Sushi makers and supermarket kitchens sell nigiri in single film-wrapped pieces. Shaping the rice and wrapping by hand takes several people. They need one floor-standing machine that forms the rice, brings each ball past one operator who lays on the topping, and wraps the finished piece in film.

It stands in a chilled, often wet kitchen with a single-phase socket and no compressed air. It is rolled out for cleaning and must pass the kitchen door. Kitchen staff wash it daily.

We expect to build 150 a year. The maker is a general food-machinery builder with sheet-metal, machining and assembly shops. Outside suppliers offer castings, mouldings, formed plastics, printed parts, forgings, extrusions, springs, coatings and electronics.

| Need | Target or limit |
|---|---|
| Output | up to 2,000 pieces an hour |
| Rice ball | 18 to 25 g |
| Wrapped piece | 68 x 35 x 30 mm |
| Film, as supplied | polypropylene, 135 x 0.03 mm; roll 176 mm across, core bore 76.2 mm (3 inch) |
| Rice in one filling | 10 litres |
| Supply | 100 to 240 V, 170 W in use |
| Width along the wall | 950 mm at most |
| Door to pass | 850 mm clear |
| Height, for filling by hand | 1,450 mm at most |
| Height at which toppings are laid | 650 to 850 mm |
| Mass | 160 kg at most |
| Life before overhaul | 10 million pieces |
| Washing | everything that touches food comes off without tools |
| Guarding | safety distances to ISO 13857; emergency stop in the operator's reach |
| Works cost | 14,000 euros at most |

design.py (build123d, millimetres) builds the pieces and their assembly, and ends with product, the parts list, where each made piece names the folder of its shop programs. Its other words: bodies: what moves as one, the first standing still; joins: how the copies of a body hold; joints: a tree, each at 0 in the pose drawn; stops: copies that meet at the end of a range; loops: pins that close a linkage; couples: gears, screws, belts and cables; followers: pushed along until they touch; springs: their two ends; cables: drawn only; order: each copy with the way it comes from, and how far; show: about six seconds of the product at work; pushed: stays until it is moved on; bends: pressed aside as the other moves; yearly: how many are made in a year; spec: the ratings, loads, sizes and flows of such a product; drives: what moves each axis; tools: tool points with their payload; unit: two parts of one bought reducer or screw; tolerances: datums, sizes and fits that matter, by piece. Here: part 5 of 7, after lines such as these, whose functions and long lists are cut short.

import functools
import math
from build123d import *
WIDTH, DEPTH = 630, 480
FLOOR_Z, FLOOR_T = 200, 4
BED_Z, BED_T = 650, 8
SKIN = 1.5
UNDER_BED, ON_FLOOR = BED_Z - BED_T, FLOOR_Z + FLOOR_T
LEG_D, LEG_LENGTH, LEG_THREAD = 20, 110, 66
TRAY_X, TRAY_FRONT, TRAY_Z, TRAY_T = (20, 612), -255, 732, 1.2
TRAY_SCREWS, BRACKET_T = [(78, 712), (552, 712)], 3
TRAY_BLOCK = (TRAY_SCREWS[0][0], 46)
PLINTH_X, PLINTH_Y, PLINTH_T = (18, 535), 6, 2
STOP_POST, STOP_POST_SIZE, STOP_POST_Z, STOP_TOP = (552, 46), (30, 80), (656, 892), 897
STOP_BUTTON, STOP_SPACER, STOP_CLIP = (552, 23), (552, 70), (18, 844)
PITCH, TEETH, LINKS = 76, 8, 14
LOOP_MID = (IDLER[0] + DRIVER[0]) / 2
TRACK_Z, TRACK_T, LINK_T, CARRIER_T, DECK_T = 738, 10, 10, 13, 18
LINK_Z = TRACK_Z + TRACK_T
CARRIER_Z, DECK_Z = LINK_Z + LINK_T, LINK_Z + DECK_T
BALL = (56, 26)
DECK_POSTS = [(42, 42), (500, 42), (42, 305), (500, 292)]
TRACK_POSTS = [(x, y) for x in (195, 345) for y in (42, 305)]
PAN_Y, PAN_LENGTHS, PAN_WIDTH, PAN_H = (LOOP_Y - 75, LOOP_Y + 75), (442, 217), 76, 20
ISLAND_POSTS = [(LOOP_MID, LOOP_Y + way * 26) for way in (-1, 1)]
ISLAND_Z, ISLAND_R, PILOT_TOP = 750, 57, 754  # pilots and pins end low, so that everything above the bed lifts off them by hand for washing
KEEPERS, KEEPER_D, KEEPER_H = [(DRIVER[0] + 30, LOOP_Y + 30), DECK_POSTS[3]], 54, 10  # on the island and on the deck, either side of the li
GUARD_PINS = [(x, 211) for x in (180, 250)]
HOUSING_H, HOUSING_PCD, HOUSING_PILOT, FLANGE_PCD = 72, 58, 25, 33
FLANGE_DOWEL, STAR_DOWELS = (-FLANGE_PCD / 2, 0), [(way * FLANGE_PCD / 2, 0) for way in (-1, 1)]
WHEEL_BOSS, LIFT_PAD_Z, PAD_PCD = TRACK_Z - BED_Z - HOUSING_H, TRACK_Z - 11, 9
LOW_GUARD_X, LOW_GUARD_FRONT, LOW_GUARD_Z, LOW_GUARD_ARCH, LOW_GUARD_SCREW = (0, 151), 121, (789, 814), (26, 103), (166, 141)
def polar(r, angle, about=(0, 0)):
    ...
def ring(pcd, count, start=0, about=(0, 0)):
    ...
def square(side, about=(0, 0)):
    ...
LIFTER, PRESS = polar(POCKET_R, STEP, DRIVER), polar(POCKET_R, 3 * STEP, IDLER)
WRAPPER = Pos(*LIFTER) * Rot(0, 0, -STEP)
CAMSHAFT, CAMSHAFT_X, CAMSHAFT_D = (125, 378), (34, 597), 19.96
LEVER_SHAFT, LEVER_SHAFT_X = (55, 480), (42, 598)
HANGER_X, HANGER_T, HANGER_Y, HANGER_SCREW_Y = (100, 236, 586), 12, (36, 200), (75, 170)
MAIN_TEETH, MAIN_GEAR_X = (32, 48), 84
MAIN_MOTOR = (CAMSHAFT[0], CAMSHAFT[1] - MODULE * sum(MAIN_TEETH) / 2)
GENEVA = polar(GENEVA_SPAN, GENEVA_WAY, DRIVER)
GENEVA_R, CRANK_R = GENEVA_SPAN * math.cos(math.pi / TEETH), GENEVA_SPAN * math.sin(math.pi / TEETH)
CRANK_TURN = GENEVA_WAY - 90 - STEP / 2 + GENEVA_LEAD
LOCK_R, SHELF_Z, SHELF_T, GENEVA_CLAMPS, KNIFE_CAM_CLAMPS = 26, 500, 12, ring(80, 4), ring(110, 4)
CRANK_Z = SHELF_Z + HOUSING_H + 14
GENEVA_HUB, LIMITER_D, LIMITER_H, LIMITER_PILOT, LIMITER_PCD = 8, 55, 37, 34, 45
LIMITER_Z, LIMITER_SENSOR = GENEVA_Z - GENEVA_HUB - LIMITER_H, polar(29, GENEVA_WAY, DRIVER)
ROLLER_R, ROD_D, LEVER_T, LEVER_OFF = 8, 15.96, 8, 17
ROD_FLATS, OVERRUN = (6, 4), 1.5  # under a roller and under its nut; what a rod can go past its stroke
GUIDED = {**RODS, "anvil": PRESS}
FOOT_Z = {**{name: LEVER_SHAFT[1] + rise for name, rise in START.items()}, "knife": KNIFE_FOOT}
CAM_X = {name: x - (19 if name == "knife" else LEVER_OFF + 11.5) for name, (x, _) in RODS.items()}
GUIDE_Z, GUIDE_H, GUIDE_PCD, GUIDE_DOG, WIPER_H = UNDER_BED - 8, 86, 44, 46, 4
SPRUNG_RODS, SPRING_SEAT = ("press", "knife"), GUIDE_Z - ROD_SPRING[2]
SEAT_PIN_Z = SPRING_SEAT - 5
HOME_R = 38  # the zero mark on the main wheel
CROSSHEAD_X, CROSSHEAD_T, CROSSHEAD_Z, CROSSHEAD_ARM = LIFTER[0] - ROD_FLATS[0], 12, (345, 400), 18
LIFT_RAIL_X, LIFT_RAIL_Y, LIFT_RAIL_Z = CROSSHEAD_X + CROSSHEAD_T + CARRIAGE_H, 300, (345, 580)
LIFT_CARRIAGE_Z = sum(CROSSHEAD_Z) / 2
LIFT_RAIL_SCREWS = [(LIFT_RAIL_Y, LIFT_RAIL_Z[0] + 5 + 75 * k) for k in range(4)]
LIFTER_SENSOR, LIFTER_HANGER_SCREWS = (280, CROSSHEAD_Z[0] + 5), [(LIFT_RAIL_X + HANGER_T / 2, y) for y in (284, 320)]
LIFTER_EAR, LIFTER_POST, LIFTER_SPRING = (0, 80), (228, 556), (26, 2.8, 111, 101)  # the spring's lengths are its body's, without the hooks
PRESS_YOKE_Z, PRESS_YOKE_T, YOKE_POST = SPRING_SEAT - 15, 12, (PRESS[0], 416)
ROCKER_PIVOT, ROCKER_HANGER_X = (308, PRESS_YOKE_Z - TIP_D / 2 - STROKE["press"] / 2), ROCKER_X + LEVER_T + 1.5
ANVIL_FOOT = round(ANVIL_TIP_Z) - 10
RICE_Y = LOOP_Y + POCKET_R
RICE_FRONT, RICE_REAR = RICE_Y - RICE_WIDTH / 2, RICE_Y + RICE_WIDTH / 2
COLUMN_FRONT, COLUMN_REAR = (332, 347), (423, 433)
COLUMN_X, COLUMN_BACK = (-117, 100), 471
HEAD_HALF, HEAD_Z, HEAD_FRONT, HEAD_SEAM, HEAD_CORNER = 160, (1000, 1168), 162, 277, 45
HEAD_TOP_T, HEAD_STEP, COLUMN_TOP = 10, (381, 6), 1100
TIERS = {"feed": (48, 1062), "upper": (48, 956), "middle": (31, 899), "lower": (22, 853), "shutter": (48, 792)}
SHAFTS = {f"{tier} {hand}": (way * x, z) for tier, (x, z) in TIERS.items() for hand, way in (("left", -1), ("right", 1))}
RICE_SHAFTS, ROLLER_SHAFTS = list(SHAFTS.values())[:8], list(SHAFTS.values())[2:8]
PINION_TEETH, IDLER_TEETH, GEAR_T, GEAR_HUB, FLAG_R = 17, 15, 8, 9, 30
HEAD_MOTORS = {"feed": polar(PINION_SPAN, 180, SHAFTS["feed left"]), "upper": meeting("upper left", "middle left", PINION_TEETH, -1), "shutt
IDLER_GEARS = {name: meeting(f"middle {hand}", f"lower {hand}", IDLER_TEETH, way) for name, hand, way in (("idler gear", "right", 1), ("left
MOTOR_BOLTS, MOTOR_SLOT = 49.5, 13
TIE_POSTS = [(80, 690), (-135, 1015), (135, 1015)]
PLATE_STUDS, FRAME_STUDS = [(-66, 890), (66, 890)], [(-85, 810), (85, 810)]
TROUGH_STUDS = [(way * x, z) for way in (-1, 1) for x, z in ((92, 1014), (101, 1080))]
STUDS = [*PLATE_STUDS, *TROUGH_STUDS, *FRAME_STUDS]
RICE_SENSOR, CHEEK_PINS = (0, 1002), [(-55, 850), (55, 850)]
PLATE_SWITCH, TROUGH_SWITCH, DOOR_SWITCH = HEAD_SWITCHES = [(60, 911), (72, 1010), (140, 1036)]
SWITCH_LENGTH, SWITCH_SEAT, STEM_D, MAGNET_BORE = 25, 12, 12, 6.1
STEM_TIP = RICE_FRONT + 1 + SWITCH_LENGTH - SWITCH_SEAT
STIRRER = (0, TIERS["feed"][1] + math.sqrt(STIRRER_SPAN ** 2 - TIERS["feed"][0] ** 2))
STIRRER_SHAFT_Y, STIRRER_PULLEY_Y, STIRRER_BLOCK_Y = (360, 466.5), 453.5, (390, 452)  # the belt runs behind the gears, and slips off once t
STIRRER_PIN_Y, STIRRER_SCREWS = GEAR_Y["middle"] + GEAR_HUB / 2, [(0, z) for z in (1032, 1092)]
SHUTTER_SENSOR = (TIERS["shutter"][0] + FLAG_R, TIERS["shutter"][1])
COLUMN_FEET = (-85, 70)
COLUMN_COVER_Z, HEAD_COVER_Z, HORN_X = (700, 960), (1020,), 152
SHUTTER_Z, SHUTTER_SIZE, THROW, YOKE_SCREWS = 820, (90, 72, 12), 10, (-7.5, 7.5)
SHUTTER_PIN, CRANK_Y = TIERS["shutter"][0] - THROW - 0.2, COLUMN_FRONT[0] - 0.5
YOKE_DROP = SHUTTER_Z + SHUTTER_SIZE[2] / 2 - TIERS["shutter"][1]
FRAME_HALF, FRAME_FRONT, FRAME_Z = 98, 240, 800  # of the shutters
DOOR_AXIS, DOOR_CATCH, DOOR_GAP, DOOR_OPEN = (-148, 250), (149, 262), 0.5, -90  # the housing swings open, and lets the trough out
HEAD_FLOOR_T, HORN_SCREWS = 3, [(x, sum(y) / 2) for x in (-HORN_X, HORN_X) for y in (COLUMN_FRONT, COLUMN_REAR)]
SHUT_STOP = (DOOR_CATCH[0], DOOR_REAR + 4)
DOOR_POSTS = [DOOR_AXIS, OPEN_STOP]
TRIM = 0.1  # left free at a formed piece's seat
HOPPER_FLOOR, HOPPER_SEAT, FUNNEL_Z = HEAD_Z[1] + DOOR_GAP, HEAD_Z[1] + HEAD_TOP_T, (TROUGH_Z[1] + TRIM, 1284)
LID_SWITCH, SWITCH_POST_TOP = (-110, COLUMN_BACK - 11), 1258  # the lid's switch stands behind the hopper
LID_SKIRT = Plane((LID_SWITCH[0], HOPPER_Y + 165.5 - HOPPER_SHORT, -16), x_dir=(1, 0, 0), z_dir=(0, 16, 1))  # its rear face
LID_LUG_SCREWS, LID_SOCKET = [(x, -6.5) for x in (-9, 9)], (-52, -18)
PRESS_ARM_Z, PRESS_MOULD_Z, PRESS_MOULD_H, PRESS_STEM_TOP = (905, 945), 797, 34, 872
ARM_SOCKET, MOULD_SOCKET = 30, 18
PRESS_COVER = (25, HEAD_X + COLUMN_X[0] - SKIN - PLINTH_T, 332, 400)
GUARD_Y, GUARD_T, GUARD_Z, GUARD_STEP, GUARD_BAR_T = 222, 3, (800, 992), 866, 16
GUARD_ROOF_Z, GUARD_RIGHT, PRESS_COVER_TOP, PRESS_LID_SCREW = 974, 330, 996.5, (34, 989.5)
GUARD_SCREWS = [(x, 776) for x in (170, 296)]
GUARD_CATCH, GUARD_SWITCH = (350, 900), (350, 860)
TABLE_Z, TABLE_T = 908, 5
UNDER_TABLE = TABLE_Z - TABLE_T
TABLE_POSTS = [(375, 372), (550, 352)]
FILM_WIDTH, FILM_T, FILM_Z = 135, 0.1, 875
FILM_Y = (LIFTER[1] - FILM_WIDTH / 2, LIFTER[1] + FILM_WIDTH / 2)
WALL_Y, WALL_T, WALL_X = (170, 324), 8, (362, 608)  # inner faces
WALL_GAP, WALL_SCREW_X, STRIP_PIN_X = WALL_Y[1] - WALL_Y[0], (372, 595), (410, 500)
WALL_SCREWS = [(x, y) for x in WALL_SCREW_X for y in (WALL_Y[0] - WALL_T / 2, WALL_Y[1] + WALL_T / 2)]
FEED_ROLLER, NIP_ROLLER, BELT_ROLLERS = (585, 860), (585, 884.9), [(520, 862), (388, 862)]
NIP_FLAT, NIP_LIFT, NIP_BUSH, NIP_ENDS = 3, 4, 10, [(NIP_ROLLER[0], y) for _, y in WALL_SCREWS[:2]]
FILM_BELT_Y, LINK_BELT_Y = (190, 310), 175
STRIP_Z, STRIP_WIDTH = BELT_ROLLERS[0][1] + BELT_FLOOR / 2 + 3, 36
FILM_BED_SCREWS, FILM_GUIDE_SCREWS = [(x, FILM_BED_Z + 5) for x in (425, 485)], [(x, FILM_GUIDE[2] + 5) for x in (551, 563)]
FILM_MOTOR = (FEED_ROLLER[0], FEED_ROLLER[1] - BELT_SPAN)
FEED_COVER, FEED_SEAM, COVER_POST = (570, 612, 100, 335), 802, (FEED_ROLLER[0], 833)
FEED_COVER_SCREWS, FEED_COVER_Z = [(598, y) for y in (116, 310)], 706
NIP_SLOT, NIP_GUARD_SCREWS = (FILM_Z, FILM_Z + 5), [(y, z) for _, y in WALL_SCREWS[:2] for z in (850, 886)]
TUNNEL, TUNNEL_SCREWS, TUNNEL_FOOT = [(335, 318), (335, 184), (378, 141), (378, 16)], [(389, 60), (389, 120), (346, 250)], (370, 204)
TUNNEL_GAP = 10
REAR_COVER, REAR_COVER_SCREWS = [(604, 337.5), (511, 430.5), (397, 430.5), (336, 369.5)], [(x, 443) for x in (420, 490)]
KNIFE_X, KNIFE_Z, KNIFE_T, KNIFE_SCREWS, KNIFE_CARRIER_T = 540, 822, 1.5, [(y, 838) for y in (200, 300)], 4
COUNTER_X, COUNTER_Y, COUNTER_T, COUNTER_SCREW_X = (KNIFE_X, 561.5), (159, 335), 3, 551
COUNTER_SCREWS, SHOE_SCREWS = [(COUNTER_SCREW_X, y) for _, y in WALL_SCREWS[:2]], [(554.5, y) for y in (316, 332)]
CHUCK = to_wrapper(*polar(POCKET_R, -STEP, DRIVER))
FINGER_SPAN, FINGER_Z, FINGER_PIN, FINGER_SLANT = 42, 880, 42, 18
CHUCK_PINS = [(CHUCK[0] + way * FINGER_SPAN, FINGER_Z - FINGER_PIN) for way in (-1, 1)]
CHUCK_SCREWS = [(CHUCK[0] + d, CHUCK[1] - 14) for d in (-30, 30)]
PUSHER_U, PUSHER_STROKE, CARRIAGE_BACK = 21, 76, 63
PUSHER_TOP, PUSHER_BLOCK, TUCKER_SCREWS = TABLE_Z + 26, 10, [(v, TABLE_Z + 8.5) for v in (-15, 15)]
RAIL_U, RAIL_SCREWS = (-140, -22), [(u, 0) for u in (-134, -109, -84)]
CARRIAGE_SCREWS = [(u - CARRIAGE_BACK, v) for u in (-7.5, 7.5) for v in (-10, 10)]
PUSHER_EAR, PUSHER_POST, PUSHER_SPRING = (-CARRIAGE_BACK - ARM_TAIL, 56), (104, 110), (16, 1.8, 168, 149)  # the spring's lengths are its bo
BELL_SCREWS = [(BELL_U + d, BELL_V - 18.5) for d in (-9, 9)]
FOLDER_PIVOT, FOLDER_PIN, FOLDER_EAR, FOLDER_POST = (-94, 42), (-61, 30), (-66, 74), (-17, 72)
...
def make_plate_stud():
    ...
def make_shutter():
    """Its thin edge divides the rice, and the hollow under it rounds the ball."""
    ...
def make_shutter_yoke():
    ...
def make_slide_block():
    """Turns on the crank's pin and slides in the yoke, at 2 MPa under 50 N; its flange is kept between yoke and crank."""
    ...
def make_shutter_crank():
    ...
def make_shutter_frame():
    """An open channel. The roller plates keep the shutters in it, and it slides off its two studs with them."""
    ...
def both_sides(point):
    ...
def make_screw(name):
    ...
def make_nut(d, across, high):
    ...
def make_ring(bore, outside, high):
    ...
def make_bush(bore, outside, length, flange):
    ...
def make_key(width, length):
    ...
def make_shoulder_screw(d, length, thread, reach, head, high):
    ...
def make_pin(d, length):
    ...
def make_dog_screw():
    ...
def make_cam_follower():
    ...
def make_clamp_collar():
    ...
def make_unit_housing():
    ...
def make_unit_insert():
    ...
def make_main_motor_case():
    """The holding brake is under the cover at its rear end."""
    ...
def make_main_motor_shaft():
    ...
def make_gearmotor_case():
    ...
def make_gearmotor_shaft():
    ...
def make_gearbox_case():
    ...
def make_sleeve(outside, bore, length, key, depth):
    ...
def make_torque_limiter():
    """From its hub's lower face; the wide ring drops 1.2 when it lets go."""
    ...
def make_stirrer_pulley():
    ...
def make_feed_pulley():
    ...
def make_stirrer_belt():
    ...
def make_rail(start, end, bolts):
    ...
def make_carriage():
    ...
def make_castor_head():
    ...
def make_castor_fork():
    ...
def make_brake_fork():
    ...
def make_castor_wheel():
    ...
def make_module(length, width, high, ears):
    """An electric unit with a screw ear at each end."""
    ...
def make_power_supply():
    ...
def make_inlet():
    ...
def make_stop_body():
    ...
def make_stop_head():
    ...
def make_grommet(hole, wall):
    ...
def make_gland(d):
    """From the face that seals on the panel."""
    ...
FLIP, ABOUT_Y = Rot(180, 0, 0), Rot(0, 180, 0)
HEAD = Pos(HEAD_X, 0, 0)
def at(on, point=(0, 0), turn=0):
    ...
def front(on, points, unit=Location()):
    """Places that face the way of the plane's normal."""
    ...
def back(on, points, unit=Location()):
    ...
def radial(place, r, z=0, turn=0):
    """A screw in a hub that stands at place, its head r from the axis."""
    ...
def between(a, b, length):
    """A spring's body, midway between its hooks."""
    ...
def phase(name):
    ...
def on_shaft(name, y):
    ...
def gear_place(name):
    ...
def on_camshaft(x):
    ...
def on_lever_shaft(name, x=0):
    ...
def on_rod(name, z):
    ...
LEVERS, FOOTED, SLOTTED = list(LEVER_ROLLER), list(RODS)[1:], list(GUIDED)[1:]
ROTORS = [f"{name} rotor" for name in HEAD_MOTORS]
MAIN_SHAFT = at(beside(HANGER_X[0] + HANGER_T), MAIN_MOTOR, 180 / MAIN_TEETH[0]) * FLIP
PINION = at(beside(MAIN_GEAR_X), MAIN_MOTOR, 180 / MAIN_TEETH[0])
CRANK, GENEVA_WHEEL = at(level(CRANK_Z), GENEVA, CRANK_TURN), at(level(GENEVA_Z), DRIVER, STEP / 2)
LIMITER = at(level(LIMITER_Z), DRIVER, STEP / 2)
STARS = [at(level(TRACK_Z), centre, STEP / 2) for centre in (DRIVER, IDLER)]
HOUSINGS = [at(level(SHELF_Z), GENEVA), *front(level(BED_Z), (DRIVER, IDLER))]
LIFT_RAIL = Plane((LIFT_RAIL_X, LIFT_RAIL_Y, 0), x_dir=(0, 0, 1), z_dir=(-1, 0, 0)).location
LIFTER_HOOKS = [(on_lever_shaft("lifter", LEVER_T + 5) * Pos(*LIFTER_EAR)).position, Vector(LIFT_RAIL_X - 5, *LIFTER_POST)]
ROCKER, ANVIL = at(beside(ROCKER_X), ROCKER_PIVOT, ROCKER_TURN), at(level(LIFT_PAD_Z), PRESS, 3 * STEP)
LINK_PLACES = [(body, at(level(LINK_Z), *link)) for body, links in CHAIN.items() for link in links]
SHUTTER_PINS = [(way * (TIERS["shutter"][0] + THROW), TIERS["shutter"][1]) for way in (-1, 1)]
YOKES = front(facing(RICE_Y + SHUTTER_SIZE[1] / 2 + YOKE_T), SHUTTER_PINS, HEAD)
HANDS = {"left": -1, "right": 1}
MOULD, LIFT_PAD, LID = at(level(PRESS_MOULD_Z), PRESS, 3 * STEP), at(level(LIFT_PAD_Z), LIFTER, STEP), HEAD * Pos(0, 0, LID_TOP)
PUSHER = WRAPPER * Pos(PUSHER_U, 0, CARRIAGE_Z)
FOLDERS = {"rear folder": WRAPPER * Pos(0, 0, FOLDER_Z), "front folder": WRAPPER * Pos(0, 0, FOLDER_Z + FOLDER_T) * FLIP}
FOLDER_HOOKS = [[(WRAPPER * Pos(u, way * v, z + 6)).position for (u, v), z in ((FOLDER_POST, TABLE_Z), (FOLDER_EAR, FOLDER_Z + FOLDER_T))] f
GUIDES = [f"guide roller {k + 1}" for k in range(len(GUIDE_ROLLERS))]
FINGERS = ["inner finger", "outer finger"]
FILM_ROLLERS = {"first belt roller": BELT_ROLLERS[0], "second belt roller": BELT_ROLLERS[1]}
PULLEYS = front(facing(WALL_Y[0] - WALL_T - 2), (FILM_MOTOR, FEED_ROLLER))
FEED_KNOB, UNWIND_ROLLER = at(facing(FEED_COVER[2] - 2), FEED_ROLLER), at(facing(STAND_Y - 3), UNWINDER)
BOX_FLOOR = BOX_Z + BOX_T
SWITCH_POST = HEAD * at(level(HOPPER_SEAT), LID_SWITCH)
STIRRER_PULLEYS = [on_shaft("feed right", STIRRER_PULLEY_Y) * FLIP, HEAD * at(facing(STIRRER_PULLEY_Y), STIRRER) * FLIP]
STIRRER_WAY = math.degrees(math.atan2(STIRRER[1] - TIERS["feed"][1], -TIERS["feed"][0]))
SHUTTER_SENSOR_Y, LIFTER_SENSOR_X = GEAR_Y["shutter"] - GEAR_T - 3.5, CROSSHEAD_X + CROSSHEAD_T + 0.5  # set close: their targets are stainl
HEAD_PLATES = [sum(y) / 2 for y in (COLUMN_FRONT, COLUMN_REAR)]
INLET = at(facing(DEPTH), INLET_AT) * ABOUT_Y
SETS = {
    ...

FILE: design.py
    "geneva roller": ("Cam follower", [CRANK * Pos(CRANK_R, 0, 10)], "geneva crank"),
    "guides": ("Rod guide", [on_rod(name, GUIDE_Z) for name in GUIDED]),
    "upper rod bushes": ("Rod bush", [on_rod(name, GUIDE_Z + GUIDE_H) for name in GUIDED]),
    "lower rod bushes": ("Rod bush", [on_rod(name, GUIDE_Z) * FLIP for name in GUIDED]),
    "wipers": ("Rod wiper", [on_rod(name, GUIDE_Z + GUIDE_H + 1) for name in GUIDED]),
    "guide screws": ("Cap screw M5x14", back(level(GUIDE_Z), [p for centre in GUIDED.values() for p in ring(GUIDE_PCD, 3, 180, centre)])),
    "home sensors": ("Home sensor", [at(beside(HANGER_X[0] - 1), polar(HOME_R, 90, CAMSHAFT)), HEAD * at(facing(SHUTTER_SENSOR_Y), SHUTTER_SENSOR),
                                     at(beside(LIFTER_SENSOR_X), LIFTER_SENSOR)]),
    "guard switches": ("Guard switch", [at(beside(PRESS_COVER[0]), GUARD_SWITCH), at(level(TABLE_Z - 11), COVER_SWITCHES[0]), SWITCH_POST * Pos(0, 0, SWITCH_POST_TOP - HOPPER_SEAT - SWITCH_SEAT),
                                        at(level(TABLE_Z - 11), COVER_SWITCHES[1])]),
    "guard magnets": ("Guard magnet", [at(beside(PRESS_COVER[0] - GUARD_T), GUARD_SWITCH), *[at(facing(y), (x, COVER_MAGNET_Z)) for (x, _), y in zip(COVER_SWITCHES, (COVER_PLAN[5][1] - 0.5, COVER_PLAN[1][1] + 3.5))]]),
    "switch nuts": ("Switch nut", [
        at(beside(PRESS_COVER[0] + PLINTH_T), GUARD_SWITCH), at(beside(HANGER_X[0] + HANGER_T), polar(HOME_R, 90, CAMSHAFT)), HEAD * at(facing(COLUMN_FRONT[1]), RICE_SENSOR) * FLIP,
        HEAD * at(facing(COLUMN_REAR[0]), SHUTTER_SENSOR), at(level(UNDER_TABLE), COVER_SWITCHES[0]) * FLIP, at(beside(LIFT_RAIL_X + HANGER_T), LIFTER_SENSOR), at(level(SHELF_Z), LIMITER_SENSOR),
        at(level(UNDER_TABLE), COVER_SWITCHES[1]) * FLIP]),
    "dog screws": ("Dog screw", [radial(on_rod(name, GUIDE_Z), 16, GUIDE_DOG) for name in SLOTTED]),
    "guide plug": ("Set screw M6x6", [radial(on_rod("lifter", GUIDE_Z), 15, GUIDE_DOG)]),
    "rod springs": ("Rod spring", [on_rod(name, SPRING_SEAT) for name in SPRUNG_RODS]),
    "spring washers": ("Washer M16", [on_rod(name, SPRING_SEAT - 3) for name in SPRUNG_RODS], [f"{name} rod" for name in SPRUNG_RODS]),
    "seat pin": ("Cross pin", [radial(on_rod("knife", SEAT_PIN_Z), 0)], "knife rod"),
    "housings": ("Bearing housing", HOUSINGS),
    "housing screws": ("Cap screw M5x16", [p for housing in HOUSINGS for p in front(level(8), ring(HOUSING_PCD, 3), housing)]),
    "bearing spacers": ("Bearing spacer", [housing * Pos(0, 0, 14) for housing in HOUSINGS]),
    "upright outer rings": ("Outer ring 6003", [housing * Pos(0, 0, z) for housing in HOUSINGS for z in (4, HOUSING_H - 10)]),
    "upright inner rings": ("Inner ring 6003", [housing * Pos(0, 0, z) for housing in HOUSINGS for z in (4, HOUSING_H - 10)], [body for body in ("geneva crank", "drive wheel", "idler") for _ in "12"]),
    "flange screws": ("Cap screw M5x10", front(level(5), ring(FLANGE_PCD, 3), CRANK), "geneva crank"),
    "crank dowel": ("Dowel pin", front(level(-6), [FLANGE_DOWEL], CRANK), "geneva crank"),
    "star dowels": ("Dowel pin", [p for star in STARS for p in front(level(-6), STAR_DOWELS, star)], [body for body in ("drive wheel", "idler") for _ in "12"]),
    "upright keys": ("Upright key", [CRANK * Pos(4, 0, CAMSHAFT[1] + 29 - CRANK_Z), LIMITER * Pos(4, 0, 9.3)], ["geneva crank", "drive wheel"]),
    "limiter screws": ("Flat screw M4x25", front(level(10), ring(LIMITER_PCD, 4), GENEVA_WHEEL), "drive wheel"),
    "geneva washer": ("End washer", [LIMITER * FLIP], "drive wheel"),
    "geneva screw": ("Cap screw M5x10", [LIMITER * Pos(0, 0, -2) * FLIP], "drive wheel"),
    "star wheels": ("Star wheel", STARS, ["drive wheel", "idler"]),
    "links": ("Chain link", [place for _, place in LINK_PLACES], [body for body, _ in LINK_PLACES]),
    "pins": ("Chain pin", [place * Pos(0, PITCH / 2) for _, place in LINK_PLACES], [body for body, _ in LINK_PLACES]),
    "pin screws": ("Flat screw M5x10", [place * Pos(0, PITCH / 2, LINK_T) for _, place in LINK_PLACES], [body for body, _ in LINK_PLACES]),
    "carriers": ("Carrier", [place * Pos(0, 0, LINK_T) for _, place in LINK_PLACES], [body for body, _ in LINK_PLACES]),
    "deck posts": ("Deck post", front(level(BED_Z), DECK_POSTS)),
    "track posts": ("Track post", front(level(BED_Z), TRACK_POSTS)),
    "rear pans": ("Rear pan", [at(level(BED_Z), (LOOP_MID + way * (PAN_LENGTHS[1] / 2 + 0.5), PAN_Y[1]), 180 * (way < 0)) for way in (-1, 1)]),
    "island posts": ("Island post", front(level(BED_Z), ISLAND_POSTS)),
    "table posts": ("Table post", front(level(BED_Z), TABLE_POSTS)),
    "post screws": ("Cap screw M6x20", back(level(UNDER_BED), [*DECK_POSTS, *TRACK_POSTS, *ISLAND_POSTS, *TABLE_POSTS, TRAY_BLOCK])),
    "keepers": ("Keeper", front(level(DECK_Z), KEEPERS)),
    "inner keeper screw": ("Thumb screw M4x25", front(level(DECK_Z + KEEPER_H), KEEPERS[:1])),
    "outer keeper screw": ("Thumb screw M4x30", front(level(DECK_Z + KEEPER_H), KEEPERS[1:])),
    "pad screws": ("Flat screw M3x14", [p for pad in (LIFT_PAD, ANVIL) for p in front(level(8), ring(PAD_PCD, 2), pad)], [f"{name} rod" for name in ("lifter", "anvil") for _ in "12"]),

    "column screws": ("Cap screw M6x20", back(level(UNDER_BED), [(x, y) for x in COLUMN_FEET for y in HEAD_PLATES], HEAD)),
    "tie posts": ("Tie post", front(facing(COLUMN_REAR[0]), TIE_POSTS, HEAD)),
    "front tie screws": ("Flat screw M6x25", front(facing(COLUMN_FRONT[0]), TIE_POSTS, HEAD)),

    "rear tie screws": ("Cap screw M6x20", back(facing(COLUMN_REAR[1]), TIE_POSTS, HEAD)),
    "seals": ("Shaft seal", front(facing(COLUMN_FRONT[0] + 7), SHAFTS.values(), HEAD)),
    "front outer rings": ("Outer ring 6001", front(facing(COLUMN_FRONT[1]), SHAFTS.values(), HEAD)),
    "front inner rings": ("Inner ring 6001", front(facing(COLUMN_FRONT[1]), SHAFTS.values(), HEAD), list(SHAFTS)),
    "rear outer rings": ("Outer ring 6001", front(facing(COLUMN_REAR[0] + 8), SHAFTS.values(), HEAD)),
    "rear inner rings": ("Inner ring 6001", front(facing(COLUMN_REAR[0] + 8), SHAFTS.values(), HEAD), list(SHAFTS)),
    "roller shafts": ("Roller shaft", [on_shaft(name, COLUMN_REAR[0]) for name in list(SHAFTS)[:8]], list(SHAFTS)[:8]),
    "shutter shafts": ("Shutter shaft", [on_shaft(name, COLUMN_REAR[0]) for name in list(SHAFTS)[8:]], list(SHAFTS)[8:]),
    **{f"{tier} gears": (piece, [gear_place(f"{tier} {hand}") for hand in HANDS], [f"{tier} {hand}" for hand in HANDS])
       for tier, piece in zip(TIERS, ("Large gear", "Large gear", "Middle gear", "Small gear", "Large gear"))},
    "pinions": ("Head pinion", [gear_place(name) for name in ROTORS], ROTORS),
    "gear pins": ("Cross pin", [radial(gear_place(name), 0, -GEAR_HUB / 2) for name in SHAFTS], list(SHAFTS)),
    "pinion screws": ("Set screw M4x6", [radial(gear_place(name), 10, -GEAR_HUB / 2) for name in ROTORS], ROTORS),
    "flag screw": ("Button screw M5x8", [gear_place("shutter right") * Pos(FLAG_R, 0, GEAR_T)], "shutter right"),
    "gearmotor cases": ("Gearmotor case", [*back(facing(COLUMN_REAR[0]), HEAD_MOTORS.values(), HEAD), at(facing(STAND_Y + STAND_T), UNWINDER)]),
    "gearmotor shafts": ("Gearmotor shaft", [*[on_shaft(name, COLUMN_REAR[0]) * FLIP for name in ROTORS], at(facing(STAND_Y + STAND_T), UNWINDER)], [*ROTORS, "unwinder"]),
    "head motor screws": ("Button screw M4x16", back(facing(COLUMN_REAR[1]), [p for centre in HEAD_MOTORS.values() for p in square(MOTOR_BOLTS, centre)], HEAD)),
    "cranks": ("Shutter crank", [on_shaft(f"shutter {hand}", CRANK_Y) for hand in HANDS], [f"shutter {hand}" for hand in HANDS]),
    "crank pins": ("Dowel pin", [on_shaft(f"shutter {hand}", CRANK_Y) * Pos(THROW, 0) for hand in HANDS], [f"shutter {hand}" for hand in HANDS]),
    "crank screws": ("Set screw M4x12", [radial(on_shaft(f"shutter {hand}", CRANK_Y), 15, 4, 90) for hand in HANDS], [f"shutter {hand}" for hand in HANDS]),
    "shutters": ("Shutter", [HEAD * at(level(SHUTTER_Z), (x - math.copysign(SHUTTER_PIN, x), RICE_Y), 180 * (x < 0)) for x, _ in SHUTTER_PINS], [f"{hand} shutter" for hand in HANDS]),
    "yokes": ("Shutter yoke", YOKES, [f"{hand} shutter" for hand in HANDS]),
    "slide blocks": ("Slide block", [on_shaft(f"shutter {hand}", YOKES[0].position.Y + 0.2) * Pos(THROW, 0) * Rot(0, 0, -phase(f"shutter {hand}")) for hand in HANDS], [f"{hand} block" for hand in HANDS]),
    "yoke screws": ("Button screw M4x12", [p for yoke in YOKES for p in back(level(0), [(x, YOKE_DROP) for x in YOKE_SCREWS], yoke)], [f"{hand} shutter" for hand in HANDS for _ in "12"]),
    "studs": ("Plate stud", front(facing(COLUMN_FRONT[0]), STUDS, HEAD)),
    "wing nuts": ("Wing nut", [*[HEAD * at(facing(RICE_FRONT - 10), p, 90 * (p in PLATE_STUDS)) for p in (*PLATE_STUDS, *TROUGH_STUDS)], *front(facing(FRAME_FRONT), FRAME_STUDS, HEAD)]),
    **{f"{tier} rollers": (piece, [on_shaft(f"{tier} {hand}", RICE_REAR - 0.5) for hand in HANDS], [f"{tier} {hand}" for hand in HANDS])
       for tier, piece in zip(TIERS, ("Feed paddle", "Upper roller", "Middle roller", "Lower roller"))},
    "trough halves": ("Trough half", [HEAD * at(facing(RICE_FRONT)) * ABOUT_Y, HEAD * at(facing(RICE_REAR))]),
    "cheeks": ("Roller cheek", [HEAD * at(facing(RICE_FRONT)) * ABOUT_Y, HEAD * at(facing(RICE_REAR))]),
    "cheek pins": ("Dowel pin", front(facing(RICE_REAR + 8), CHEEK_PINS, HEAD)),
    "idler gears": ("Idler gear", [on_shaft(name, COLUMN_REAR[1] + 2.85) * FLIP for name in IDLER_GEARS], list(IDLER_GEARS)),
    "idler screws": ("Idler screw", back(facing(COLUMN_REAR[1]), IDLER_GEARS.values(), HEAD)),
    "stirrer block washers": ("Washer M6", back(facing(COLUMN_REAR[1]), STIRRER_SCREWS, HEAD)),
    "stirrer block screws": ("Cap screw M6x20", back(facing(COLUMN_REAR[1] + 1.6), STIRRER_SCREWS, HEAD)),
    "stirrer bushes": ("Rod bush", [*front(facing(STIRRER_BLOCK_Y[0]), [STIRRER], HEAD), *back(facing(STIRRER_BLOCK_Y[1]), [STIRRER], HEAD)]),
    "pulley pins": ("Cross pin", [radial(pulley, 0, STIRRER_PIN_Y - STIRRER_PULLEY_Y) for pulley in STIRRER_PULLEYS], ["feed right", "stirrer"]),
    "trough bushes": ("Roller bush", front(facing(RICE_FRONT - 10), RICE_SHAFTS[:2], HEAD)),
    "plate bushes": ("Roller bush", front(facing(RICE_FRONT - 10), ROLLER_SHAFTS, HEAD)),
    "left column cover screws": ("Button screw M4x8", back(beside(COLUMN_X[0] - SKIN), [(HEAD_PLATES[0], z) for z in COLUMN_COVER_Z], HEAD)),
    "right column cover screws": ("Button screw M4x8", front(beside(COLUMN_X[1] + SKIN), [(y, z) for y in HEAD_PLATES for z in COLUMN_COVER_Z], HEAD)),
    "left head cover screws": ("Button screw M4x8", back(beside(-HEAD_HALF), [(y, z) for y in HEAD_PLATES for z in HEAD_COVER_Z], HEAD)),
    "right head cover screws": ("Button screw M4x8", front(beside(HEAD_HALF), [(y, z) for y in HEAD_PLATES for z in HEAD_COVER_Z], HEAD)),
    "head floor screws": ("Flat screw M4x12", back(level(HEAD_Z[0] - HEAD_FLOOR_T), HORN_SCREWS, HEAD)),
    "door posts": ("Door post", front(level(HEAD_Z[0]), DOOR_POSTS, HEAD)),
    "door post screws": ("Button screw M5x10", back(level(HEAD_Z[0] - HEAD_FLOOR_T), DOOR_POSTS, HEAD)),
    "door pin": ("Dowel pin", front(level(HEAD_Z[1] - 7), [DOOR_AXIS], HEAD)),
    "shut stop": ("Grooved pin", back(level(HEAD_Z[1]), [SHUT_STOP], HEAD)),
    "door magnets": ("Guard magnet", [HEAD * at(level(z), DOOR_CATCH) for z in (HEAD_Z[1] - DOOR_GAP - 3, HEAD_Z[1])], ["head door", "frame"]),
    "stems": ("Switch stem", front(facing(COLUMN_FRONT[0]), HEAD_SWITCHES, HEAD)),
    "post nut": ("Post nut", [SWITCH_POST * Pos(0, 0, -HEAD_TOP_T) * FLIP]),
    "stem nuts": ("Post nut", back(facing(COLUMN_FRONT[1]), HEAD_SWITCHES, HEAD)),
    "head switches": ("Guard switch", front(facing(STEM_TIP + SWITCH_SEAT), HEAD_SWITCHES, HEAD)),
    "plate magnets": ("Plate magnet", front(facing(RICE_FRONT), HEAD_SWITCHES[:2], HEAD)),
    "lug magnet": ("Guard magnet", front(facing(RICE_FRONT), [DOOR_SWITCH], HEAD), "head door"),
    "inserts": ("Insert", back(LID_SKIRT, LID_LUG_SCREWS, LID)),
    "lid lug screws": ("Button screw M3x10", back(LID_SKIRT.offset(-2.58), LID_LUG_SCREWS, LID)),
    "horn screws": ("Flat screw M4x20", front(level(HOPPER_SEAT), HORN_SCREWS, HEAD)),
    "arm pins": ("Arm pin", [radial(on_rod("press", PRESS_ARM_Z[0]), 0, ARM_SOCKET / 2), radial(at(level(PRESS_STEM_TOP), PRESS), 0, ARM_SOCKET / 2)], "press rod"),
    "yoke pin": ("Arm pin", [radial(on_rod("press", PRESS_YOKE_Z), 0, PRESS_YOKE_T / 2)], "press rod"),
    "mould screw": ("Thumb screw M6x20", back(facing(BALL[1] / 2 + 4), [(0, PRESS_MOULD_H - MOULD_SOCKET / 2)], MOULD), "press rod"),
    "press cover screws": ("Button screw M4x10", back(beside(PRESS_COVER[1]), [(HEAD_PLATES[1], z) for z in COLUMN_COVER_Z])),
    "press lid screw": ("Button screw M4x6", front(facing(PRESS_COVER[2] - PLINTH_T), [PRESS_LID_SCREW])),
    "guard screws": ("Button screw M4x25", front(facing(GUARD_Y - GUARD_T - GUARD_BAR_T), GUARD_SCREWS)),
    "guard pins": ("Dowel pin", front(level(DECK_Z - 6), GUARD_PINS)),
    "guard catch": ("Thumb screw M4x8", back(beside(PRESS_COVER[0] - GUARD_T), [GUARD_CATCH])),
    "low guard screw": ("Thumb screw M4x12", front(level(DECK_Z + GUARD_T), [LOW_GUARD_SCREW])),

    "table screws": ("Flat screw M6x20", front(level(TABLE_Z), TABLE_POSTS)),
    "stop spacer screw": ("Flat screw M5x16", front(level(TABLE_Z), [STOP_SPACER])),
    "wall screws": ("Flat screw M4x12", front(level(TABLE_Z), WALL_SCREWS)),
    "front wall bushes": ("Wall bush", back(facing(WALL_Y[0]), FILM_ROLLERS.values())),
    "rear wall bushes": ("Wall bush", front(facing(WALL_Y[1]), FILM_ROLLERS.values())),
    "rocker bush": ("Wall bush", [ROCKER * Pos(0, 0, LEVER_T)], "rocker"),
    "feed outer rings": ("Outer ring 608", [at(facing(y), FEED_ROLLER) for y in (WALL_Y[0], WALL_Y[1] + 7)]),
    "feed inner rings": ("Inner ring 608", [at(facing(y), FEED_ROLLER) for y in (WALL_Y[0], WALL_Y[1] + 7)], "feed roller"),
    "belt rollers": ("Belt roller", front(facing(WALL_Y[1]), BELT_ROLLERS), list(FILM_ROLLERS)),
    "nip bushes": ("Roller bush", [at(facing(WALL_Y[0] + 1.2), NIP_ROLLER), at(facing(WALL_Y[1] - 1.2), NIP_ROLLER) * FLIP], "nip roller"),
    "nip springs": ("Nip spring", front(level(NIP_ROLLER[1] + NIP_FLAT), NIP_ENDS)),
    "film belts": ("Film belt", [at(facing(y), BELT_ROLLERS[1]) for y in FILM_BELT_Y]),
    "stepper washers": ("Washer M3", front(facing(WALL_Y[0] - WALL_T), square(31, FILM_MOTOR))),
    "stepper screws": ("Cap screw M3x12", front(facing(WALL_Y[0] - WALL_T - 0.5), square(31, FILM_MOTOR))),
    "pulley screws": ("Set screw M3x5", [radial(pulley, r, 12.5) for pulley, r in zip(PULLEYS, (7, 8.5))], ["film rotor", "feed roller"]),
    "knob screw": ("Set screw M3x5", [radial(FEED_KNOB, 8.5, 3)], "feed roller"),
    "front bed screws": ("Button screw M4x16", front(facing(WALL_Y[0] - WALL_T), [*FILM_BED_SCREWS, *FILM_GUIDE_SCREWS])),
    "rear bed screws": ("Button screw M4x16", back(facing(WALL_Y[1] + WALL_T), [*FILM_BED_SCREWS, *FILM_GUIDE_SCREWS])),
    "strip pins": ("Strip pin", front(level(FILM_Z), [(x, y) for _, y in WALL_SCREWS[:2] for x in STRIP_PIN_X])),
    "nip pins": ("Strip pin", front(level(UNDER_TABLE - NIP_LIFT - 8), NIP_ENDS), "nip axle"),
    "film strips": ("Film strip", front(level(STRIP_Z), [(0, y + way * (STRIP_WIDTH / 2 - WALL_T)) for y, way in zip(WALL_Y, (1, -1))])),
    "counter screws": ("Button screw M4x10", front(level(FILM_Z + COUNTER_T), COUNTER_SCREWS)),
    "shoe screws": ("Button screw M4x12", front(level(KNIFE_Z + KNIFE_CARRIER_T), SHOE_SCREWS), "knife rod"),
    "knife screws": ("Button screw M4x6", back(beside(KNIFE_X - KNIFE_T), KNIFE_SCREWS), "knife rod"),
    "knife carrier screw": ("Button screw M8x16", [on_rod("knife", KNIFE_Z + KNIFE_CARRIER_T)], "knife rod"),
    "chuck washers": ("Washer M4", back(level(UNDER_TABLE - 3), CHUCK_SCREWS, WRAPPER)),
    "chuck screws": ("Button screw M4x8", back(level(UNDER_TABLE - 3.8), CHUCK_SCREWS, WRAPPER)),
    "fingers": ("Chuck finger", [WRAPPER * at(facing(CHUCK[1] + way * 1.5), (u, FINGER_Z)) * Rot(0, 180 * (way < 0), 0) for way, (u, _) in zip((-1, 1), CHUCK_PINS)], FINGERS),
    "finger pivots": ("Pivot screw", back(facing(CHUCK[1] - 1.75), [(u, FINGER_Z) for u, _ in CHUCK_PINS], WRAPPER)),
    "finger pins": ("Pivot screw", front(facing(CHUCK[1] + 1.75), CHUCK_PINS, WRAPPER), "knife rod"),
    "rail screws": ("Cap screw M3x8", front(level(TABLE_Z + 3.5), RAIL_SCREWS, WRAPPER)),
    "tucker screws": ("Cap screw M3x10", back(beside(PUSHER_U - PUSHER_BLOCK), TUCKER_SCREWS, WRAPPER), "pusher"),  # 0.3 N m with thread lock, as their heads bear on acetal
    "carriage screws": ("Cap screw M3x14", front(level(10), CARRIAGE_SCREWS, PUSHER), "pusher"),
    "bell block screws": ("Flat screw M5x16", front(level(TABLE_Z), BELL_SCREWS, WRAPPER)),
    "folders": ("End folder", list(FOLDERS.values()), list(FOLDERS)),
    "folder pivots": ("Pivot screw", front(level(TABLE_Z), both_sides(FOLDER_PIVOT), WRAPPER)),
    "ramp pins": ("Grooved pin", front(level(FOLDER_Z + FOLDER_T), both_sides(FOLDER_PIN), WRAPPER), list(FOLDERS)),
    "ear pins": ("Grooved pin", front(level(FOLDER_Z + FOLDER_T), both_sides(FOLDER_EAR), WRAPPER), list(FOLDERS)),
    "spring posts": ("Grooved pin", front(level(TABLE_Z), both_sides(FOLDER_POST), WRAPPER)),
    "fixed post": ("Spring post", front(level(TABLE_Z), [PUSHER_POST], WRAPPER)),
    "fixed post screw": ("Flat screw M5x16", back(level(UNDER_TABLE), [PUSHER_POST], WRAPPER)),
    "tail post": ("Spring post", front(level(10), [PUSHER_EAR], PUSHER), "pusher"),
    "tail post screw": ("Cap screw M5x14", back(level(7), [PUSHER_EAR], PUSHER), "pusher"),
    "cover pegs": ("Grooved pin", front(level(TABLE_Z), COVER_PEGS)),
    "folder springs": ("Folder spring", [between(*hooks, FOLDER_SPRING[2]) for hooks in FOLDER_HOOKS]),
    "seal screws": ("Button screw M3x10", back(level(SEAL_Z - CRADLE_FLOOR), SEAL_SCREWS, WRAPPER)),
    "heater screw": ("Set screw M3x5", back(level(SEAL_BORES["Heater"][1] - SEAL_BORES["Heater"][2] / 2 - 5 + SLIDE_FIT / 2), [HEATER_SCREW], WRAPPER)),
    "cradle screws": ("Flat screw M4x12", front(level(TABLE_Z), CRADLE_SCREWS, WRAPPER)),
    "guide blocks": ("Guide block", front(level(TABLE_Z), both_sides((0, sum(BLOCK_V) / 2)), WRAPPER)),
    "block screws": ("Cap screw M5x45", front(level(TABLE_Z + BLOCK_H), BLOCK_SCREWS, WRAPPER)),
    "bridge posts": ("Bridge post", front(level(TABLE_Z), BRIDGE_POSTS, WRAPPER)),
    "bridge post screws": ("Flat screw M5x16", back(level(UNDER_TABLE), BRIDGE_POSTS, WRAPPER)),
    "bridge screws": ("Knob screw M5x12", front(level(BRIDGE_Z + 4), BRIDGE_POSTS, WRAPPER)),
    "guide sleeves": ("Guide sleeve", front(level(BRIDGE_Z + 4), TOP_GUIDE_SCREWS, WRAPPER)),
    "top guide screws": ("Guide screw", front(level(TOP_GUIDE_Z[2]), TOP_GUIDE_SCREWS, WRAPPER), "top guide"),
    "chute bar screws": ("Flat screw M6x16", front(level(TABLE_Z), CHUTE_BAR_SCREWS, WRAPPER)),
    "chute pins": ("Dowel pin", front(level(TABLE_Z - 14.5), CHUTE_PINS, WRAPPER)),
    "chute ribs": ("Chute rib", [WRAPPER * at(facing(v + GUARD_T / 2), (0, TABLE_Z)) for v in CHUTE_RIBS]),
    "angle screws": ("Button screw M4x6", front(level(TABLE_Z + 2), ANGLE_SCREWS, WRAPPER)),
    "side guard screws": ("Button screw M4x10", front(COVER_SIDE.offset(TRIM + 2), SIDE_GUARD_SCREWS, WRAPPER)),
    "rear guard screws": ("Button screw M4x6", front(level(TABLE_Z + 2), REAR_GUARD_SCREWS, WRAPPER)),
    "apron rail screws": ("Button screw M4x6", back(level(UNDER_TABLE - 2), APRON_RAIL_SCREWS)),
    "apron screws": ("Thumb screw M4x8", front(facing(APRON_Y - GUARD_T), APRON_SCREWS)),
    "apron switch": ("Guard switch", back(facing(APRON_Y), [APRON_SWITCH])),
    "apron switch nut": ("Switch nut", back(facing(APRON_Y + 2), [APRON_SWITCH])),
    "apron magnet": ("Guard magnet", front(facing(APRON_Y), [APRON_SWITCH])),
    "tunnel washers": ("Washer M4", back(level(UNDER_TABLE - GUARD_T), TUNNEL_SCREWS)),
    "tunnel screws": ("Button screw M4x8", back(level(UNDER_TABLE - GUARD_T - 0.8), TUNNEL_SCREWS)),
    "tunnel foot screw": ("Thumb screw M4x25", front(level(DECK_Z + TUNNEL_GAP + GUARD_T), [TUNNEL_FOOT])),
    "rear cover screws": ("Button screw M4x8", front(level(BED_Z + SKIN), REAR_COVER_SCREWS)),
    "cover brackets": ("Cover bracket", [Pos(0, y, 0) for _, y in FEED_COVER_SCREWS]),
    "cover bracket screws": ("Button screw M4x8", front(level(BED_Z + PLINTH_T), FEED_COVER_SCREWS)),
    "feed cover screws": ("Button screw M4x8", front(beside(FEED_COVER[1]), [(y, FEED_COVER_Z) for _, y in FEED_COVER_SCREWS])),
    "cover post screw": ("Cap screw M5x16", back(facing(WALL_Y[0]), [COVER_POST])),
    "belt cover washer": ("End washer", front(facing(FEED_COVER[2]), [COVER_POST])),
    "belt cover screw": ("Cap screw M5x10", front(facing(FEED_COVER[2] - 2), [COVER_POST])),
    "nip guard screws": ("Button screw M4x8", front(beside(WALL_X[1] + PLINTH_T), NIP_GUARD_SCREWS)),

    "stand screws": ("Cap screw M6x12", front(level(BED_Z + STAND_T), STAND_SCREWS)),
    "axle screws": ("Cap screw M6x16", back(facing(STAND_Y + STAND_T), ring(AXLE_PCD, 3, 90, SPINDLE))),
    "hub outer rings": ("Outer ring 6003", [at(facing(y), SPINDLE) for y in (HUB_Y[1], HUB_Y[1] - HOUSING_H + 14)], "roll"),
    "hub inner rings": ("Inner ring 6003", [at(facing(y), SPINDLE) for y in (HUB_Y[1], HUB_Y[1] - HOUSING_H + 14)]),
    "hub spacer": ("Bearing spacer", [at(facing(HUB_Y[1] - 10), SPINDLE)], "roll"),
    "cap screws": ("Button screw M4x16", front(level(10), CAP_SCREWS, at(facing(FILM_Y[0]), SPINDLE)), "roll"),
    "unwinder screws": ("Button screw M4x12", front(facing(STAND_Y), square(MOTOR_BOLTS, UNWINDER))),
    "unwind roller screw": ("Set screw M5x16", [radial(UNWIND_ROLLER, 20, 14)], "unwinder"),
    "unwinder cover screws": ("Button screw M4x10", front(facing(STAND_Y), UNWINDER_COVER_SCREWS)),
    "guide axles": ("Guide axle", front(facing(STAND_Y), GUIDE_ROLLERS)),
    "guide foot screws": ("Cap screw M6x16", back(facing(STAND_Y + STAND_T), GUIDE_ROLLERS)),
    "guide rollers": ("Guide roller", front(facing(STAND_Y - ROLLER_FOOT - 0.3), GUIDE_ROLLERS), GUIDES),
    "guide washers": ("End washer", front(facing(ROLLER_FRONT), GUIDE_ROLLERS)),
    "guide axle screws": ("Cap screw M5x10", front(facing(ROLLER_FRONT - 2), GUIDE_ROLLERS)),
    "beam screws": ("Cap screw M5x16", back(facing(STAND_Y + STAND_T), BEAM_SCREWS)),
    "dancer rods": ("Dancer rod", front(level(DANCER_END), [(DANCER_X, y) for y in DANCER_Y])),
    "dancer pins": ("Dowel pin", [at(facing(DANCER_Y[0] + 18.5), (DANCER_X, DANCER_Z)), at(facing(DANCER_Y[1] - 18.5), (DANCER_X, DANCER_Z)) * FLIP], "dancer roller"),
    "dancer washers": ("Dancer washer", back(level(DANCER_END), [(DANCER_X, y) for y in DANCER_Y])),
    "dancer screws": ("Button screw M4x8", back(level(DANCER_END - 1), [(DANCER_X, y) for y in DANCER_Y])),
    "sensor bracket screws": ("Cap screw M3x8", front(beside(STAND_X[1] + 2), SENSOR_BRACKET_SCREWS)),
    "loop sensor screws": ("Cap screw M3x8", front(beside(STAND_X[1] + 2), LOOP_SENSOR_SCREWS)),
    "hood bracket screws": ("Button screw M4x8", back(facing(STAND_Y + STAND_T + 2), HOOD_BRACKET_SCREWS)),
    "left hood screws": ("Button screw M4x8", back(beside(HOOD_X[0]), HOOD_SCREWS)),
    "right hood screws": ("Button screw M4x8", front(beside(HOOD_X[1]), HOOD_SCREWS)),
}

NUTS = {  # the sets that have nuts: the nut, and the grip between head and nut
    "inlet screws": ("Lock nut M3", 3 + SKIN), **dict.fromkeys(("panel earth screw", "left earth screw", "right earth screw"), ("Lock nut M4", SKIN + 0.8)), "guard screws": ("Lock nut M4", GUARD_BAR_T + GUARD_T),
    "lever rollers": ("Nut M6", LEVER_T), "rod rollers": ("Nut M6", sum(ROD_FLATS)), "bell roller": ("Nut M6", sum(ROD_FLATS)), "arm roller": ("Nut M6", 9), "geneva roller": ("Nut M6", 10),
    **dict.fromkeys(("lift roller", "return roller"), ("Thin nut M6", CROSSHEAD_T)), "finger pivots": ("Thin nut M6", 3), "finger pins": ("Thin nut M6", KNIFE_CARRIER_T), "folder pivots": ("Thin nut M6", TABLE_T),
    **dict.fromkeys(("guard catch", "apron screws", "left hood screws", "right hood screws"), ("Clinch nut M4", GUARD_T + 2)), "side guard screws": ("Clinch nut M4", COVER_WALL + 2 * TRIM + 4),
    "feed cover screws": ("Clinch nut M4", 2 * PLINTH_T), "unwinder cover screws": ("Clinch nut M4", STAND_T + SKIN),
    "box glands": ("Gland nut M40", SKIN), "column gland": ("Gland nut M40", BED_T), "bed glands": ("Gland nut M25", BED_T), "press gland": ("Gland nut M12", BED_T)}
for key, (nut, grip) in NUTS.items():
    _, spots, *carried = SETS[key]
    SETS[f"nuts of {key}"] = (nut, [place * Pos(0, 0, -grip) * FLIP for place in spots], *carried)


def places(piece):
    return [place for kind, spots, *_ in SETS.values() if kind == piece for place in spots]


def copies(piece, shape):
    return [place * shape for place in places(piece)]


def screws(name):
    return copies(name, make_screw(name))


def named(key):
    """The copies of a set."""
    piece, spots, *_ = SETS[key]
    before = sum(len(other[1]) for other in list(SETS.values())[:list(SETS).index(key)] if other[0] == piece)
    return [f"{piece}-{before + k + 1}" for k in range(len(spots))]


if __name__ == "__main__":
    assembly = Compound(children=[
        Pos(0, 0, FLOOR_Z) * make_floor_plate(),  # Floor plate-1
        *copies("Frame post", make_frame_post()),  # Frame post
        *copies("Long rail", make_long_rail()),  # Long rail
        *copies("Short rail", make_short_rail()),  # Short rail
        *copies("Leg pad", make_leg_pad()),  # Leg pad
        *copies("Leg", make_leg()),  # Leg
        *copies("Leg nut", make_nut(LEG_D, 30, 10)),  # Leg nut
        *copies("Castor head", make_castor_head()),  # Castor head
        *copies("Brake fork", make_brake_fork()),  # Brake fork
        *copies("Castor fork", make_castor_fork()),  # Castor fork
        *copies("Castor wheel", make_castor_wheel()),  # Castor wheel
        Pos(0, 0, UNDER_BED) * make_bed_plate(),  # Bed plate-1
        Location() * make_front_panel(),  # Front panel-1
        *copies("Side panel", make_side_panel()),  # Side panel
        *copies("Panel rib", make_panel_rib()),  # Panel rib
        *copies("Vent hood", make_vent_hood()),  # Vent hood
        at(facing(DEPTH)) * make_rear_panel(),  # Rear panel-1
        INLET * make_inlet(),  # Mains inlet-1
        Location() * make_plinth_front(),  # Plinth front-1
        Location() * make_plinth_side(),  # Plinth side-1
        Pos(TRAY_BLOCK[0] - 8, 0, 0) * at(beside(0)) * make_tray_block(),  # Tray block-1
        Pos(0, 0, TRAY_Z) * make_tray(),  # Tray-1
        Pos(TRAY_SCREWS[0][0] - 16, 0, TRAY_Z) * make_left_tray_bracket(),  # Left tray bracket-1
        Pos(TRAY_SCREWS[1][0] + 16, 0, TRAY_Z) * make_right_tray_bracket(),  # Right tray bracket-1
        Pos(0, 0, BED_Z) * make_stop_foot(),  # Stop foot-1
        Pos(*STOP_POST, STOP_POST_Z[0]) * make_stop_post(),  # Stop post-1
        Pos(*STOP_POST, STOP_POST_Z[1]) * make_stop_cap(),  # Stop cap-1
        Pos(*STOP_SPACER, STOP_TOP) * make_ring(5.3, 10, 6),  # Stop spacer-1
        Pos(*STOP_BUTTON, STOP_TOP) * make_stop_body(),  # Stop button body-1
        Pos(*STOP_BUTTON, STOP_TOP) * make_stop_head(),  # Stop button head-1

        Location() * make_box_tray(),  # Box tray-1
        Location() * make_gland_plate(),  # Gland plate-1
        Location() * make_box_lid(),  # Box lid-1
        *copies("Box spacer", make_ring(4.3, 10, 8)),  # Box spacer
        Pos(*SUPPLY_AT, BOX_FLOOR) * make_power_supply(),  # Power supply-1
        *copies("Motor driver", make_module(72, 30, 60, 40)),  # Motor driver
        Pos(*RELAY_AT, BOX_FLOOR) * make_module(80, 24, 50, 44),  # Safety relay-1
        Pos(*STRIP_AT, BOX_FLOOR) * make_module(60, 20, 16, 34),  # Terminal strip-1
        *copies("Earth tag", make_ring(4.3, 9, 0.8)),  # Earth tag
        *copies("Board spacer", make_ring(3.2, 6, 6)),  # Board spacer
        Pos(*BOARD_AT, BOX_FLOOR + 6) * make_controller_board(),  # Controller board-1
        at(beside(BOX_X[0]), MAINS_WAY) * FLIP * make_grommet(20, BOX_T),  # Mains grommet-1
        Pos(*BED_WAYS[2], BED_Z) * make_grommet(20, BED_T),  # Bed grommet-1
        *copies("Gland M40", make_gland(40)),  # Gland M40
        *copies("Gland M25", make_gland(25)),  # Gland M25
        *copies("Gland M12", make_gland(12)),  # Gland M12
        *copies("Gland nut M40", make_nut(40, 46, 6)),  # Gland nut M40
        *copies("Gland nut M25", make_nut(25, 30, 6)),  # Gland nut M25
        *copies("Gland nut M12", make_nut(12, 15, 6)),  # Gland nut M12

        at(beside(HANGER_X[0])) * make_motor_hanger(),  # Motor hanger-1
        at(beside(HANGER_X[1])) * make_gearbox_hanger(),  # Gearbox hanger-1
        at(beside(HANGER_X[2])) * make_end_hanger(),  # End hanger-1
        at(beside(LIFT_RAIL_X)) * make_lifter_hanger(),  # Lifter hanger-1
        at(beside(ROCKER_HANGER_X)) * make_rocker_hanger(),  # Rocker hanger-1
        at(beside(HANGER_X[0] + HANGER_T), MAIN_MOTOR) * FLIP * make_main_motor_case(),  # Main motor case-1
        MAIN_SHAFT * make_main_motor_shaft(),  # Main motor shaft-1
        MAIN_SHAFT * Pos(4.5, 0, 27) * make_key(5, 20),  # Motor key-1
        PINION * make_main_pinion(),  # Main pinion-1
        on_camshaft(MAIN_GEAR_X) * make_main_wheel(),  # Main wheel-1
        *copies("Home sensor", make_pin(8, 40)),  # Home sensor
        *copies("Flange unit housing", make_unit_housing()),  # Flange unit housing
        *copies("Flange unit insert", make_unit_insert()),  # Flange unit insert
        on_camshaft(CAMSHAFT_X[0]) * make_camshaft(),  # Camshaft-1
        *copies("Camshaft key", make_key(6, 22)),  # Camshaft key
        on_camshaft(CAM_X["lifter"]) * make_lifter_cam(),  # Lifter cam-1
        on_camshaft(CAM_X["press"]) * make_press_cam(),  # Press cam-1
        on_camshaft(CAM_X["pusher"]) * make_pusher_cam(),  # Pusher cam-1
        on_camshaft(CAM_X["knife"]) * make_knife_cam(),  # Knife cam-1
        Pos(*GENEVA, CAMSHAFT[1]) * make_gearbox_case(),  # Gearbox case-1
        on_camshaft(GENEVA[0]) * make_sleeve(32, 20, 2 * (GENEVA[0] - HANGER_X[1] - HANGER_T) - 10, 6, 2.8),  # Gearbox input-1
        at(level(CAMSHAFT[1] + 28.1), GENEVA, CRANK_TURN) * make_sleeve(26, 14, 23.8, 5, 2.3),  # Gearbox output-1
        Pos(*GENEVA, SHELF_Z - SHELF_T) * make_geneva_shelf(),  # Geneva shelf-1
        CRANK * make_crank_shaft(),  # Crank shaft-1
        CRANK * make_geneva_crank(),  # Geneva crank-1
        GENEVA_WHEEL * make_geneva_wheel(),  # Geneva wheel-1
        LIMITER * make_torque_limiter(),  # Torque limiter-1
        Pos(*LIMITER_SENSOR, LIMITER_Z - 70) * make_pin(8, 70),  # Limiter sensor-1
        *copies("Upright key", make_key(5, 14)),  # Upright key
        *copies("End washer", make_ring(5.3, 20, 2)),  # End washer
        at(beside(LEVER_SHAFT_X[0]), LEVER_SHAFT) * make_lever_shaft(),  # Lever shaft-1
        on_lever_shaft("lifter") * make_lifter_lever(),  # Lifter lever-1
        *copies("Long lever", make_long_lever()),  # Long lever
        *copies("Lever hub", make_lever_hub()),  # Lever hub
        *copies("Clamp collar", make_clamp_collar()),  # Clamp collar
        *copies("Washer M16", make_ring(17, 30, 3)),  # Washer M16
        *copies("Cam follower", make_cam_follower()),  # Cam follower
        *copies("Shoulder screw", make_shoulder_screw(8, 10, 6, 9.5, 13, 5.5)),  # Shoulder screw
        between(*LIFTER_HOOKS, LIFTER_SPRING[2]) * make_lifter_spring(),  # Lifter spring-1
        LIFT_RAIL * make_rail(*LIFT_RAIL_Z, [(z, 0) for _, z in LIFT_RAIL_SCREWS]),  # Lift rail-1
        LIFT_RAIL * Pos(LIFT_CARRIAGE_Z + CARRIAGE_BACK, 0) * make_carriage(),  # Lift carriage-1
        at(beside(CROSSHEAD_X)) * make_crosshead(),  # Crosshead-1
        on_rod("lifter", CROSSHEAD_Z[1]) * make_lifter_rod(),  # Lifter rod-1
        ROCKER * make_rocker(),  # Rocker-1
        on_rod("anvil", ANVIL_FOOT) * make_anvil_rod(),  # Anvil rod-1
        on_rod("press", PRESS_YOKE_Z) * make_press_yoke(),  # Press yoke-1
        at(level(UNDER_BED), YOKE_POST) * FLIP * make_yoke_post(),  # Yoke post-1
        on_rod("press", FOOT_Z["press"]) * make_press_rod(),  # Press rod-1
        on_rod("pusher", FOOT_Z["pusher"]) * make_pusher_rod(),  # Pusher rod-1
        on_rod("knife", FOOT_Z["knife"]) * make_knife_rod(),  # Knife rod-1
        *copies("Rod guide", make_rod_guide()),  # Rod guide
        *copies("Rod bush", make_bush(16, 18, 17, 24)),  # Rod bush
        *copies("Rod wiper", make_ring(16, 24, WIPER_H)),  # Rod wiper
        *copies("Dog screw", make_dog_screw()),  # Dog screw
        *copies("Rod spring", make_rod_spring()),  # Rod spring
        *copies("Bearing housing", make_bearing_housing()),  # Bearing housing
        *copies("Bearing spacer", make_bearing_spacer()),  # Bearing spacer
        *copies("Outer ring 6003", make_ring(22.8, 35, 10)),  # Outer ring 6003
        *copies("Inner ring 6003", make_ring(17, 22.8, 10)),  # Inner ring 6003

        STARS[0] * make_drive_shaft(),  # Drive shaft-1
        STARS[1] * make_idler_shaft(),  # Idler shaft-1
        *copies("Star wheel", make_star_wheel()),  # Star wheel
        *copies("Chain link", make_chain_link()),  # Chain link
        *copies("Chain pin", make_chain_pin()),  # Chain pin
        *copies("Carrier", make_carrier()),  # Carrier
        *copies("Deck post", make_deck_post()),  # Deck post
        *copies("Track post", make_track_post()),  # Track post
        Pos(LOOP_MID, PAN_Y[0], BED_Z) * make_crumb_pan(),  # Crumb pan-1
        *copies("Rear pan", make_rear_pan()),  # Rear pan
        Pos(0, 0, TRACK_Z) * make_track_plate(),  # Track plate-1
        Pos(0, 0, LINK_Z) * make_deck(),  # Deck-1
        *copies("Island post", make_island_post()),  # Island post
        Pos(0, 0, ISLAND_Z) * make_island(),  # Island-1
        *copies("Keeper", make_keeper()),  # Keeper
        LIFT_PAD * make_lift_pad(),  # Lift pad-1
        ANVIL * make_anvil(),  # Anvil-1

        HEAD * at(facing(COLUMN_FRONT[1])) * make_column_front(),  # Column front-1
        HEAD * at(facing(COLUMN_REAR[1])) * make_column_rear(),  # Column rear-1
        *copies("Tie post", make_tie_post()),  # Tie post
        *copies("Shaft seal", make_ring(12, 22, 7)),  # Shaft seal
        *copies("Outer ring 6001", make_ring(17.1, 28, 8)),  # Outer ring 6001
        *copies("Inner ring 6001", make_ring(12, 17.1, 8)),  # Inner ring 6001
        *copies("Roller shaft", make_roller_shaft()),  # Roller shaft
        *copies("Shutter shaft", make_shutter_shaft()),  # Shutter shaft
        *copies("Large gear", make_large_gear()),  # Large gear
        *copies("Middle gear", make_middle_gear()),  # Middle gear
        *copies("Small gear", make_small_gear()),  # Small gear
        *copies("Head pinion", make_head_pinion()),  # Head pinion
        *copies("Idler gear", make_idler_gear()),  # Idler gear
        *copies("Idler screw", make_shoulder_screw(8, 20, 6, 9.5, 13, 5.5)),  # Idler screw
        HEAD * at(beside(-15)) * make_stirrer_block(),  # Stirrer block-1
        HEAD * at(facing(STIRRER_SHAFT_Y[1]), STIRRER) * make_stirrer_shaft(),  # Stirrer shaft-1
        STIRRER_PULLEYS[0] * make_feed_pulley(),  # Feed pulley-1
        STIRRER_PULLEYS[1] * make_stirrer_pulley(),  # Stirrer pulley-1
        HEAD * at(facing(STIRRER_PULLEY_Y + 6.5), SHAFTS["feed right"], STIRRER_WAY) * make_stirrer_belt(),  # Stirrer belt-1
        HEAD * Pos(0, 0, STIRRER[1]) * make_stirrer(),  # Stirrer-1
        *copies("Gearmotor case", make_gearmotor_case()),  # Gearmotor case
        *copies("Gearmotor shaft", make_gearmotor_shaft()),  # Gearmotor shaft
        *copies("Shutter crank", make_shutter_crank()),  # Shutter crank
        *copies("Shutter", make_shutter()),  # Shutter
        *copies("Shutter yoke", make_shutter_yoke()),  # Shutter yoke
        *copies("Slide block", make_slide_block()),  # Slide block
        HEAD * make_shutter_frame(),  # Shutter frame-1
        *copies("Plate stud", make_plate_stud()),  # Plate stud
        HEAD * at(facing(RICE_REAR + 8)) * make_rear_roller_plate(),  # Rear roller plate-1
        HEAD * at(facing(RICE_REAR + 51.2), RICE_SENSOR) * make_pin(8, 50),  # Rice sensor-1
        *copies("Feed paddle", make_feed_paddle()),  # Feed paddle
        *copies("Upper roller", make_upper_roller()),  # Upper roller
        *copies("Middle roller", make_middle_roller()),  # Middle roller
        *copies("Lower roller", make_lower_roller()),  # Lower roller
        *copies("Trough half", make_trough_half()),  # Trough half
        *copies("Roller cheek", make_roller_cheek()),  # Roller cheek
        HEAD * at(facing(RICE_FRONT)) * make_trough_plate(),  # Trough plate-1
        HEAD * at(facing(RICE_FRONT)) * make_front_roller_plate(),  # Front roller plate-1
